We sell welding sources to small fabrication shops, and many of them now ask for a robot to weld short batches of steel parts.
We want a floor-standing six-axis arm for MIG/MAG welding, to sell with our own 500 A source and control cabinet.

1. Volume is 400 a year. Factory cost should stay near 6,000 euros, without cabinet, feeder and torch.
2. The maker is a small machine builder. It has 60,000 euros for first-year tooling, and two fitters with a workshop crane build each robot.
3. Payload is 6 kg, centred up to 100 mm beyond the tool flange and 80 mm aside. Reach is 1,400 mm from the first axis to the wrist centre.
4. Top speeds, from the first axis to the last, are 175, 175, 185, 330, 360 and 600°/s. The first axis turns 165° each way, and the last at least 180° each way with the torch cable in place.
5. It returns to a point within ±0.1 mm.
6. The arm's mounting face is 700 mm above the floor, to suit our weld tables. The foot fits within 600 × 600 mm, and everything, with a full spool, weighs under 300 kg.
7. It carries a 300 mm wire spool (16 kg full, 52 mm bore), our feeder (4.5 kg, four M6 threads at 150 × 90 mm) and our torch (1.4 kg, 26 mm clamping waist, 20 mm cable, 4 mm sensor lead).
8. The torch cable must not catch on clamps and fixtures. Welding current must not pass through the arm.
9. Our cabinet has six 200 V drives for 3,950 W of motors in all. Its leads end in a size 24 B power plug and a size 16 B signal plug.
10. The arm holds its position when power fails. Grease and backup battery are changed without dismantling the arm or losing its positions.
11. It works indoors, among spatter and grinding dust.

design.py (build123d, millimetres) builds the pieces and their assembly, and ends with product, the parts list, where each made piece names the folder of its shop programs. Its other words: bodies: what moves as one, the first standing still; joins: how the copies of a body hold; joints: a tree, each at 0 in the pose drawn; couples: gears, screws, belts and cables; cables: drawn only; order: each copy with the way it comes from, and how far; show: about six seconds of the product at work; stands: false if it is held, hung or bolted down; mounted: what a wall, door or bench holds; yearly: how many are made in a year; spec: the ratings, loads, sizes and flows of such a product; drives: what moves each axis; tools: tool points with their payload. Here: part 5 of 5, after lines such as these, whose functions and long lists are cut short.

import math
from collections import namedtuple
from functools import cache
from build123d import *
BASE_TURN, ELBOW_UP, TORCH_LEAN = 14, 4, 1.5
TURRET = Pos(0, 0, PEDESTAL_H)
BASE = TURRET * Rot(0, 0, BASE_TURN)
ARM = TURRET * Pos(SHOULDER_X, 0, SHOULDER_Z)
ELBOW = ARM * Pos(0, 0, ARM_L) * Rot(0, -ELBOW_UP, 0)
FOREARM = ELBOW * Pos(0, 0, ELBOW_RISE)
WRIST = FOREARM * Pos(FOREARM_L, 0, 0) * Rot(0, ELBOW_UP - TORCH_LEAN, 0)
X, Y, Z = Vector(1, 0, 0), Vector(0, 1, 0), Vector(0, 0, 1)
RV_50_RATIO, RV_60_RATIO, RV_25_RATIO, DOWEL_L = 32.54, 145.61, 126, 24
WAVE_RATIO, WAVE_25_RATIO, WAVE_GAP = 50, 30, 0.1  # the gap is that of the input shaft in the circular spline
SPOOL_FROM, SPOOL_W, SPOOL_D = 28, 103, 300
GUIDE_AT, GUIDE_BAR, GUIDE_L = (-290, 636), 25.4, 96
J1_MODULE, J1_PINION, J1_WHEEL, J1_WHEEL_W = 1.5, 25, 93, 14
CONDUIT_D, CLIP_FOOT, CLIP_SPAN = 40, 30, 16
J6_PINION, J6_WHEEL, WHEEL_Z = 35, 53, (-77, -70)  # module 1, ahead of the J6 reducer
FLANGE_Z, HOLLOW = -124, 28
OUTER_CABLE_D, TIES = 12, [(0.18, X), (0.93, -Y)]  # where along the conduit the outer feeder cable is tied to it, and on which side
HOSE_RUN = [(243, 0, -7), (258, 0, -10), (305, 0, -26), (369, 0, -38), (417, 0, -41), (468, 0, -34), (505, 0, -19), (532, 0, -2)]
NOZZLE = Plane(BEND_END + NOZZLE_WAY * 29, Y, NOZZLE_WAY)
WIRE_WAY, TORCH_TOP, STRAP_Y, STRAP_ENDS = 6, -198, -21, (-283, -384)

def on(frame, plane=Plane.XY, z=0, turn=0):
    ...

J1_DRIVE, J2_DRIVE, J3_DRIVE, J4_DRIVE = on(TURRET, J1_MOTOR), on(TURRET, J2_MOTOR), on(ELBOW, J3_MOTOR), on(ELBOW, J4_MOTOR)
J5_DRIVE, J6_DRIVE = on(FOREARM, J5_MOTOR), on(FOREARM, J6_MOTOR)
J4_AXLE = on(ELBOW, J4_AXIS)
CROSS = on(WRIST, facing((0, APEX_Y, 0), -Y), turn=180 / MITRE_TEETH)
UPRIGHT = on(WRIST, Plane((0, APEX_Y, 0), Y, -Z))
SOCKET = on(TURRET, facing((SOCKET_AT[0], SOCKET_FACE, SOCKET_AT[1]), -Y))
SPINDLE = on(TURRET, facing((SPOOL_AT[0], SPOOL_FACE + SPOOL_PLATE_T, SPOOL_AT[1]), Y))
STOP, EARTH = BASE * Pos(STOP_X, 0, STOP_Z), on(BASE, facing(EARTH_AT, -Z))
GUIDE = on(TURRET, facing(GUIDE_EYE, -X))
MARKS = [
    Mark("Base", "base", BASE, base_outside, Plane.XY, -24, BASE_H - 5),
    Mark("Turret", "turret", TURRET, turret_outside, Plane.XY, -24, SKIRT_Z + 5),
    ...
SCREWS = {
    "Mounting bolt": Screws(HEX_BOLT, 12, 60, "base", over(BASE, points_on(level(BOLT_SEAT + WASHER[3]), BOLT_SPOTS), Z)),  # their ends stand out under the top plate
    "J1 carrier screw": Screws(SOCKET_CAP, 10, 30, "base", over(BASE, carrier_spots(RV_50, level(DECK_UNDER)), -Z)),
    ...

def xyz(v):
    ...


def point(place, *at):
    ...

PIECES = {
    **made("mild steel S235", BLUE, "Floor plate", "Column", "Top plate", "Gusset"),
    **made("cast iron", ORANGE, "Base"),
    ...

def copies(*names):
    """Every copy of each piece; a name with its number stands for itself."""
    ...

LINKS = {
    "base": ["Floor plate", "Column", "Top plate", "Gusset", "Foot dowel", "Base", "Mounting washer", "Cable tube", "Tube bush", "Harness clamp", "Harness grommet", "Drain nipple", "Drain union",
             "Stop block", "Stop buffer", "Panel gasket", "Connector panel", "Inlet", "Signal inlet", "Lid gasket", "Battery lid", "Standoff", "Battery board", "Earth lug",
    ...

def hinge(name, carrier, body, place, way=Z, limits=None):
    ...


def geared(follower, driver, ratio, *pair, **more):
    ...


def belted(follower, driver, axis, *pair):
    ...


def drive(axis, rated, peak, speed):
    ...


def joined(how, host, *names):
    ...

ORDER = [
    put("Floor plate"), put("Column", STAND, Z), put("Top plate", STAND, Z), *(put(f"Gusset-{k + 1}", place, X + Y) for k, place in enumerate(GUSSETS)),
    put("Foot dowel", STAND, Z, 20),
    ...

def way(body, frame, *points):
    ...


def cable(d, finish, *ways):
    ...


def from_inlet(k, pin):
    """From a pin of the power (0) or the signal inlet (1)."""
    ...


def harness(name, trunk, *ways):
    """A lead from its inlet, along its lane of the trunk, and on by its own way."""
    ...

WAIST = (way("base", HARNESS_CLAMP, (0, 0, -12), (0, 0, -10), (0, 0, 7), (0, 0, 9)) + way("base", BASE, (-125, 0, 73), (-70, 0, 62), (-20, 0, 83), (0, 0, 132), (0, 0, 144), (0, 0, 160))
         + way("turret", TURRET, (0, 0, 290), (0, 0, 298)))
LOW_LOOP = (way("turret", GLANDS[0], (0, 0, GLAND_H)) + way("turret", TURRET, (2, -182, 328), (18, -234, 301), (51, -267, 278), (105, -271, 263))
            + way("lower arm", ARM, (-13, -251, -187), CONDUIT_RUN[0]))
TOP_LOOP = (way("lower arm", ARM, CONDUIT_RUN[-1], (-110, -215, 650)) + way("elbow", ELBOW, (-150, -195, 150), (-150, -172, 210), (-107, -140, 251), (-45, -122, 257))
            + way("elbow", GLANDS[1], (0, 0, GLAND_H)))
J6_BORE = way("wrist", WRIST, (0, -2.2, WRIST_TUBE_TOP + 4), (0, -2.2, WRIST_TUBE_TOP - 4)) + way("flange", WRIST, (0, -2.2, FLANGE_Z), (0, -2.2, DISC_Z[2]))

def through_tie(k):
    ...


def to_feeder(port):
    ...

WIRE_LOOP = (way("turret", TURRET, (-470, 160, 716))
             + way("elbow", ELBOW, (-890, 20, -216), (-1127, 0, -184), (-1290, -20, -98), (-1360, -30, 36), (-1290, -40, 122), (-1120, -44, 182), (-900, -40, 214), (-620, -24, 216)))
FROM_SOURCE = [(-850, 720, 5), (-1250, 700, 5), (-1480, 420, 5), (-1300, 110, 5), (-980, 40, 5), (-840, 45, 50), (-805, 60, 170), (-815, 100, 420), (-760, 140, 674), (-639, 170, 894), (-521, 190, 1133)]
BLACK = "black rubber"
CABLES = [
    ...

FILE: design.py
    harness("feeder", WAIST, way("turret", TURRET, (-16, -28, 320), (-34, -54, 324), (-70, -59, 325), (-106, -56, 326), (-127.5, -64, 326)), way("turret", SOCKET, (0, 0, -13), (0, 0, -10))),
    cable(OUTER_CABLE_D, "#2b2b2b rubber", way("turret", SOCKET, (0, 0, 44), (0, 0, 50)), way("turret", TURRET, (-143, -188, 311), (-133, -228, 271), (-58, -263, 255), (61, -299, 251), (159, -297, 260)),
          way("lower arm", ARM, (63, -276, -163), (75, -239, -114), (56, -218, -62)), through_tie(0),
          way("lower arm", ARM, (33, -234, 44), (26, -268, 104), (13, -281, 182), (7, -285, 257), (4, -288, 351), (4, -290, 446), (3, -280, 513)), through_tie(1),
          way("lower arm", ARM, (-56, -248, 616), (-104, -240, 661)),
          way("elbow", ELBOW, (-112, -200, 172), (-76, -160, 184), (-39, -135, 151), (0, -122, 120), (44, -116, 132), (54, -108, 176), (22, -100, 216), (-30, -100, 232), (-95, -104, 222),
              (-196, -120, 170), (-252, -124, 154), (-280, -112, 157), (-292, -85, 160), (-292, -80, 160))),
    cable(CONDUIT_D, BLACK, LOW_LOOP), cable(CONDUIT_D, BLACK, TOP_LOOP),
    cable(20, BLACK, way("elbow", J4_AXLE, (0, 0, -9), (0, 0, 100)), way("forearm", FOREARM, (200, 0, -2), *HOSE_RUN, (553, 0, 11), (580, 0, 17), (620, 0, -1)), J6_BORE, way("flange", WRIST, (0, 0, TORCH_TOP))),
    cable(4, "#9bc21f plastic", from_inlet(0, 7), way("base", BASE, (-200, 46, 76), (-150, 36, 106), (-108, 8, 136)), way("base", EARTH, (-29, 0, 6), (-18, 0, 2.6))),
    cable(1.2, "copper", way("turret", SPINDLE, (0, -SPOOL_D / 2 + 2.4, SPOOL_FROM + SPOOL_W / 2)), way("turret", GUIDE, (0, 0, -GUIDE_BAR - 5), (0, 0, 30))),
    cable(12, BLACK, way("turret", GUIDE, (0, 0, 30), (0, 0, 50)), WIRE_LOOP, to_feeder("wire")),
    cable(10, "#d9d9cf plastic", way("base", Location(), *FROM_SOURCE), way("turret", TURRET, (-447, 200, 600), (-410, 204, 690), (-470, 172, 752)),
          [(body, at + Vector(0, -18, -6)) for body, at in WIRE_LOOP[1:]], to_feeder("gas")),
    cable(18, BLACK, way("base", Location(), *((x, y + 32, z + 4) for x, y, z in FROM_SOURCE)), way("turret", TURRET, (-425, 240, 600), (-355, 215, 770)),
          way("elbow", ELBOW, (-470, 120, -40), (-430, 62, 110)), to_feeder("current")),
    cable(6, BLACK, way("flange", WRIST, (-9, 0, -205), (-26, -2, -212), (-34, -6, -250), (-34, -8, -330), (-37, -6, -368), (-31, -2, -386), (-15, 0, -392))),
]


product = {
    "name": "Six-axis welding robot",
    "yearly": 400,
    "pieces": PIECES,
    "bodies": {body: copies(*names, *(name for name, s in SCREWS.items() if s.body == body), *(f"Zero mark-{k + 1}" for k, m in enumerate(MARKS) if m.body == body))
               for body, names in LINKS.items()},
    # The centre bearing's outer ring finds its own place, short of its shoulder, in an oil-proof anaerobic retaining compound of medium strength, so that no pressing force crosses its balls.
    "joins": [*joined("weld", "Column", "Floor plate", "Top plate", "Gusset"), *joined("weld", "Floor plate", *copies("Gusset")[:4]), *joined("weld", "Top plate", *copies("Gusset")[4:]),
              *joined("press", "Adapter", "Holder dowel"), *joined("press", "Cross shaft", "Pulley key"), *joined("glue", "Stop block", "Stop buffer"), *joined("press", "Battery lid", "Standoff"),
              *joined("press", "Turret", "Tube seal"), *joined("glue", "Turret", "Centre bearing outer"), *joined("press", "Centre wheel", "Centre bearing inner"),
              *joined("press", "Wrist housing", "Wheel seal", "Side cap", "Top cap", "Small bearing outer-1", "Small bearing outer-2", "Pinion bearing outer"),
              *joined("press", "J5 pulley", "Small bearing outer-3"), *joined("press", "Tool flange", "Tool dowel", "Wrist tube"), *joined("press", "Torch bar", "Bar dowel"),
              *joined("press", "Top plate", "Foot dowel"), *joined("press", "Pinion shaft", "Pinion key"), *joined("press", "Elbow housing", "Window cap"),
              *(j for axis in ("J1", "J2", "J3") for j in joined("press", f"{axis} reducer carrier", f"{axis} dowel")), *(j for axis in ("J5", "J6") for j in joined("press", f"{axis} circular spline", f"{axis} dowel")),
              *joined("press", "Feeder bracket", "Bracket grommet"), *joined("glue", "Feeder bracket", "Notch pad"),
              *joined("press", "Hub grommet", "Forearm", "Torch hose"), *joined("press", "Cable tube", "Tube bush"), *joined("press", "Wrist tube", "Cable bush"),
              *joined("tie", "Arm conduit", "Cable tie"), *joined("clamp", "Arm conduit", "Conduit clip"), *joined("clamp", "Harness grommet", "Harness clamp"), *joined("clamp", "Torch sleeve", "Clamp block", "Clamp cap"),
              *(j for k, m in enumerate(MARKS) for j in joined("glue", m.host, f"Zero mark-{k + 1}"))],
    # J6 has the bare robot's range; with the torch cable through the wrist the controller holds it to 205 degrees each way.
    "joints": [
        hinge("J1", "base", "turret", TURRET, Z, [BASE_TURN - 165, BASE_TURN + 165]),
        hinge("J2", "turret", "lower arm", ARM, Y, [-75, 135]),
        hinge("J3", "lower arm", "elbow", ELBOW, Y, [ELBOW_UP - 170, ELBOW_UP + 83]),
        hinge("J4", "elbow", "forearm", FOREARM, X, [-180, 180]),
        hinge("J5", "forearm", "wrist", WRIST, Y, [-220 - ELBOW_UP + TORCH_LEAN, 40 - ELBOW_UP + TORCH_LEAN]),
        hinge("J6", "wrist", "flange", WRIST, -Z, [-360, 360]),
        hinge("j1 wheel", "turret", "j1 wheel", TURRET), hinge("j1 rotor", "turret", "j1 rotor", J1_DRIVE, -Z),
        hinge("j2 rotor", "turret", "j2 rotor", ARM, Y), hinge("j3 rotor", "elbow", "j3 rotor", ELBOW, Y),
        hinge("j4 input", "elbow", "j4 input", J4_AXLE), hinge("j4 rotor", "elbow", "j4 rotor", J4_DRIVE),
        hinge("j5 input", "forearm", "j5 input", WRIST, Y), hinge("j5 rotor", "forearm", "j5 rotor", J5_DRIVE, -Z),
        hinge("j6 input", "wrist", "j6 input", WRIST, -Z), hinge("j6 pinion", "wrist", "j6 pinion", UPRIGHT), hinge("j6 cross shaft", "wrist", "j6 cross shaft", CROSS),
        hinge("j6 rotor", "forearm", "j6 rotor", J6_DRIVE),
    ],

    "couples": [
        geared("j1 wheel", "J1", -RV_50_RATIO, "J1 centre gear", "J1 crankshaft-1", unit=True),
        geared("j1 rotor", "j1 wheel", -J1_WHEEL / J1_PINION, "Motor pinion", "Centre wheel"),
        geared("j2 rotor", "J2", RV_60_RATIO, "J2 input gear", "J2 crankshaft-1", unit=True),
        geared("j3 rotor", "J3", -RV_25_RATIO, "J3 input gear", "J3 crankshaft-1", unit=True),
        geared("j4 input", "J4", -WAVE_RATIO, "J4 wave generator", "J4 flexspline", unit=True),
        belted("j4 rotor", "j4 input", "J4", "J4 motor pulley", "J4 pulley"),
        geared("j5 input", "J5", WAVE_RATIO + 1, "J5 wave generator", "J5 circular spline", unit=True),
        belted("j5 rotor", "j5 input", "J5", "Small pulley-1", "J5 pulley"),
        geared("j6 input", "J6", WAVE_25_RATIO + 1, "J6 wave generator", "J6 circular spline", unit=True),
        geared("j6 pinion", "j6 input", -J6_WHEEL / J6_PINION, "Wrist pinion", "Tool wheel"),
        geared("j6 cross shaft", "j6 pinion", -1, "Mitre gear-1", "Mitre gear-2"),
        # When J5 moves, the cross shaft goes round with the wrist, and the J6 motor makes up for it; here it follows J6 alone
        belted("j6 rotor", "j6 cross shaft", "J6", "Small pulley-2", "J6 pulley"),
    ],
    # No rating is over the reducer's own, or over the motor's torque through its gearing at 80 %, less the drag of a strain-wave unit's seals and grease
    # (1.4, 0.4 and 0.2 N m at the inputs of J4, J5 and J6). That leaves J2 555 N m, J3 241, J4 43, J5 19 and J6 15.
    "drives": [drive("J1", 305, 915, 175), drive("J2", 550, 1500, 175), drive("J3", 240, 610, 185), drive("J4", 35, 105, 330), drive("J5", 18, 54, 360),
               {**drive("J6", 12, 30, 600), "with": "J5"}],
    "tools": [{"on": "Tool flange-1", "at": xyz(point(WRIST, 0, 0, FLANGE_Z)), "payload_kg": 6}],
    "cables": CABLES,
    "order": ORDER,
    "show": [{"move": {"J1": -35, "J2": 22, "J3": 12, "J4": 25, "J5": -45, "J6": -100}, "seconds": 1.6},
             {"move": {"J1": 0, "J2": 14, "J3": 24, "J4": 0, "J5": -50, "J6": 0}, "seconds": 1.2, "steady": True},
             {"move": {"J1": 35, "J2": 22, "J3": 12, "J4": -25, "J5": -45, "J6": 100}, "seconds": 1.2, "steady": True},
             {"move": {"J1": 20, "J2": -25, "J3": -10, "J4": -60, "J5": -135, "J6": 0}, "seconds": 1.3},
             {"move": {"J1": 0, "J2": 0, "J3": 0, "J4": 0, "J5": 0, "J6": 0}, "seconds": 1.3}],
    "stands": False,
    "mounted": ["Floor plate-1"],
    # The arm's 145 kg and the pedestal's 85 kg are estimates; feeder, full spool and torch add 24 kg.
    "spec": {"grams": 254000, "volts": 200, "watts": 3950,
             "flows": [{"of": "argon", "bar": 0.3, "in": xyz(point(WRIST, 0, 0, TORCH_TOP - 3)), "out": xyz(point(on(WRIST, NOZZLE), 6, 0, 86)), "bore": 2.5}]},
}
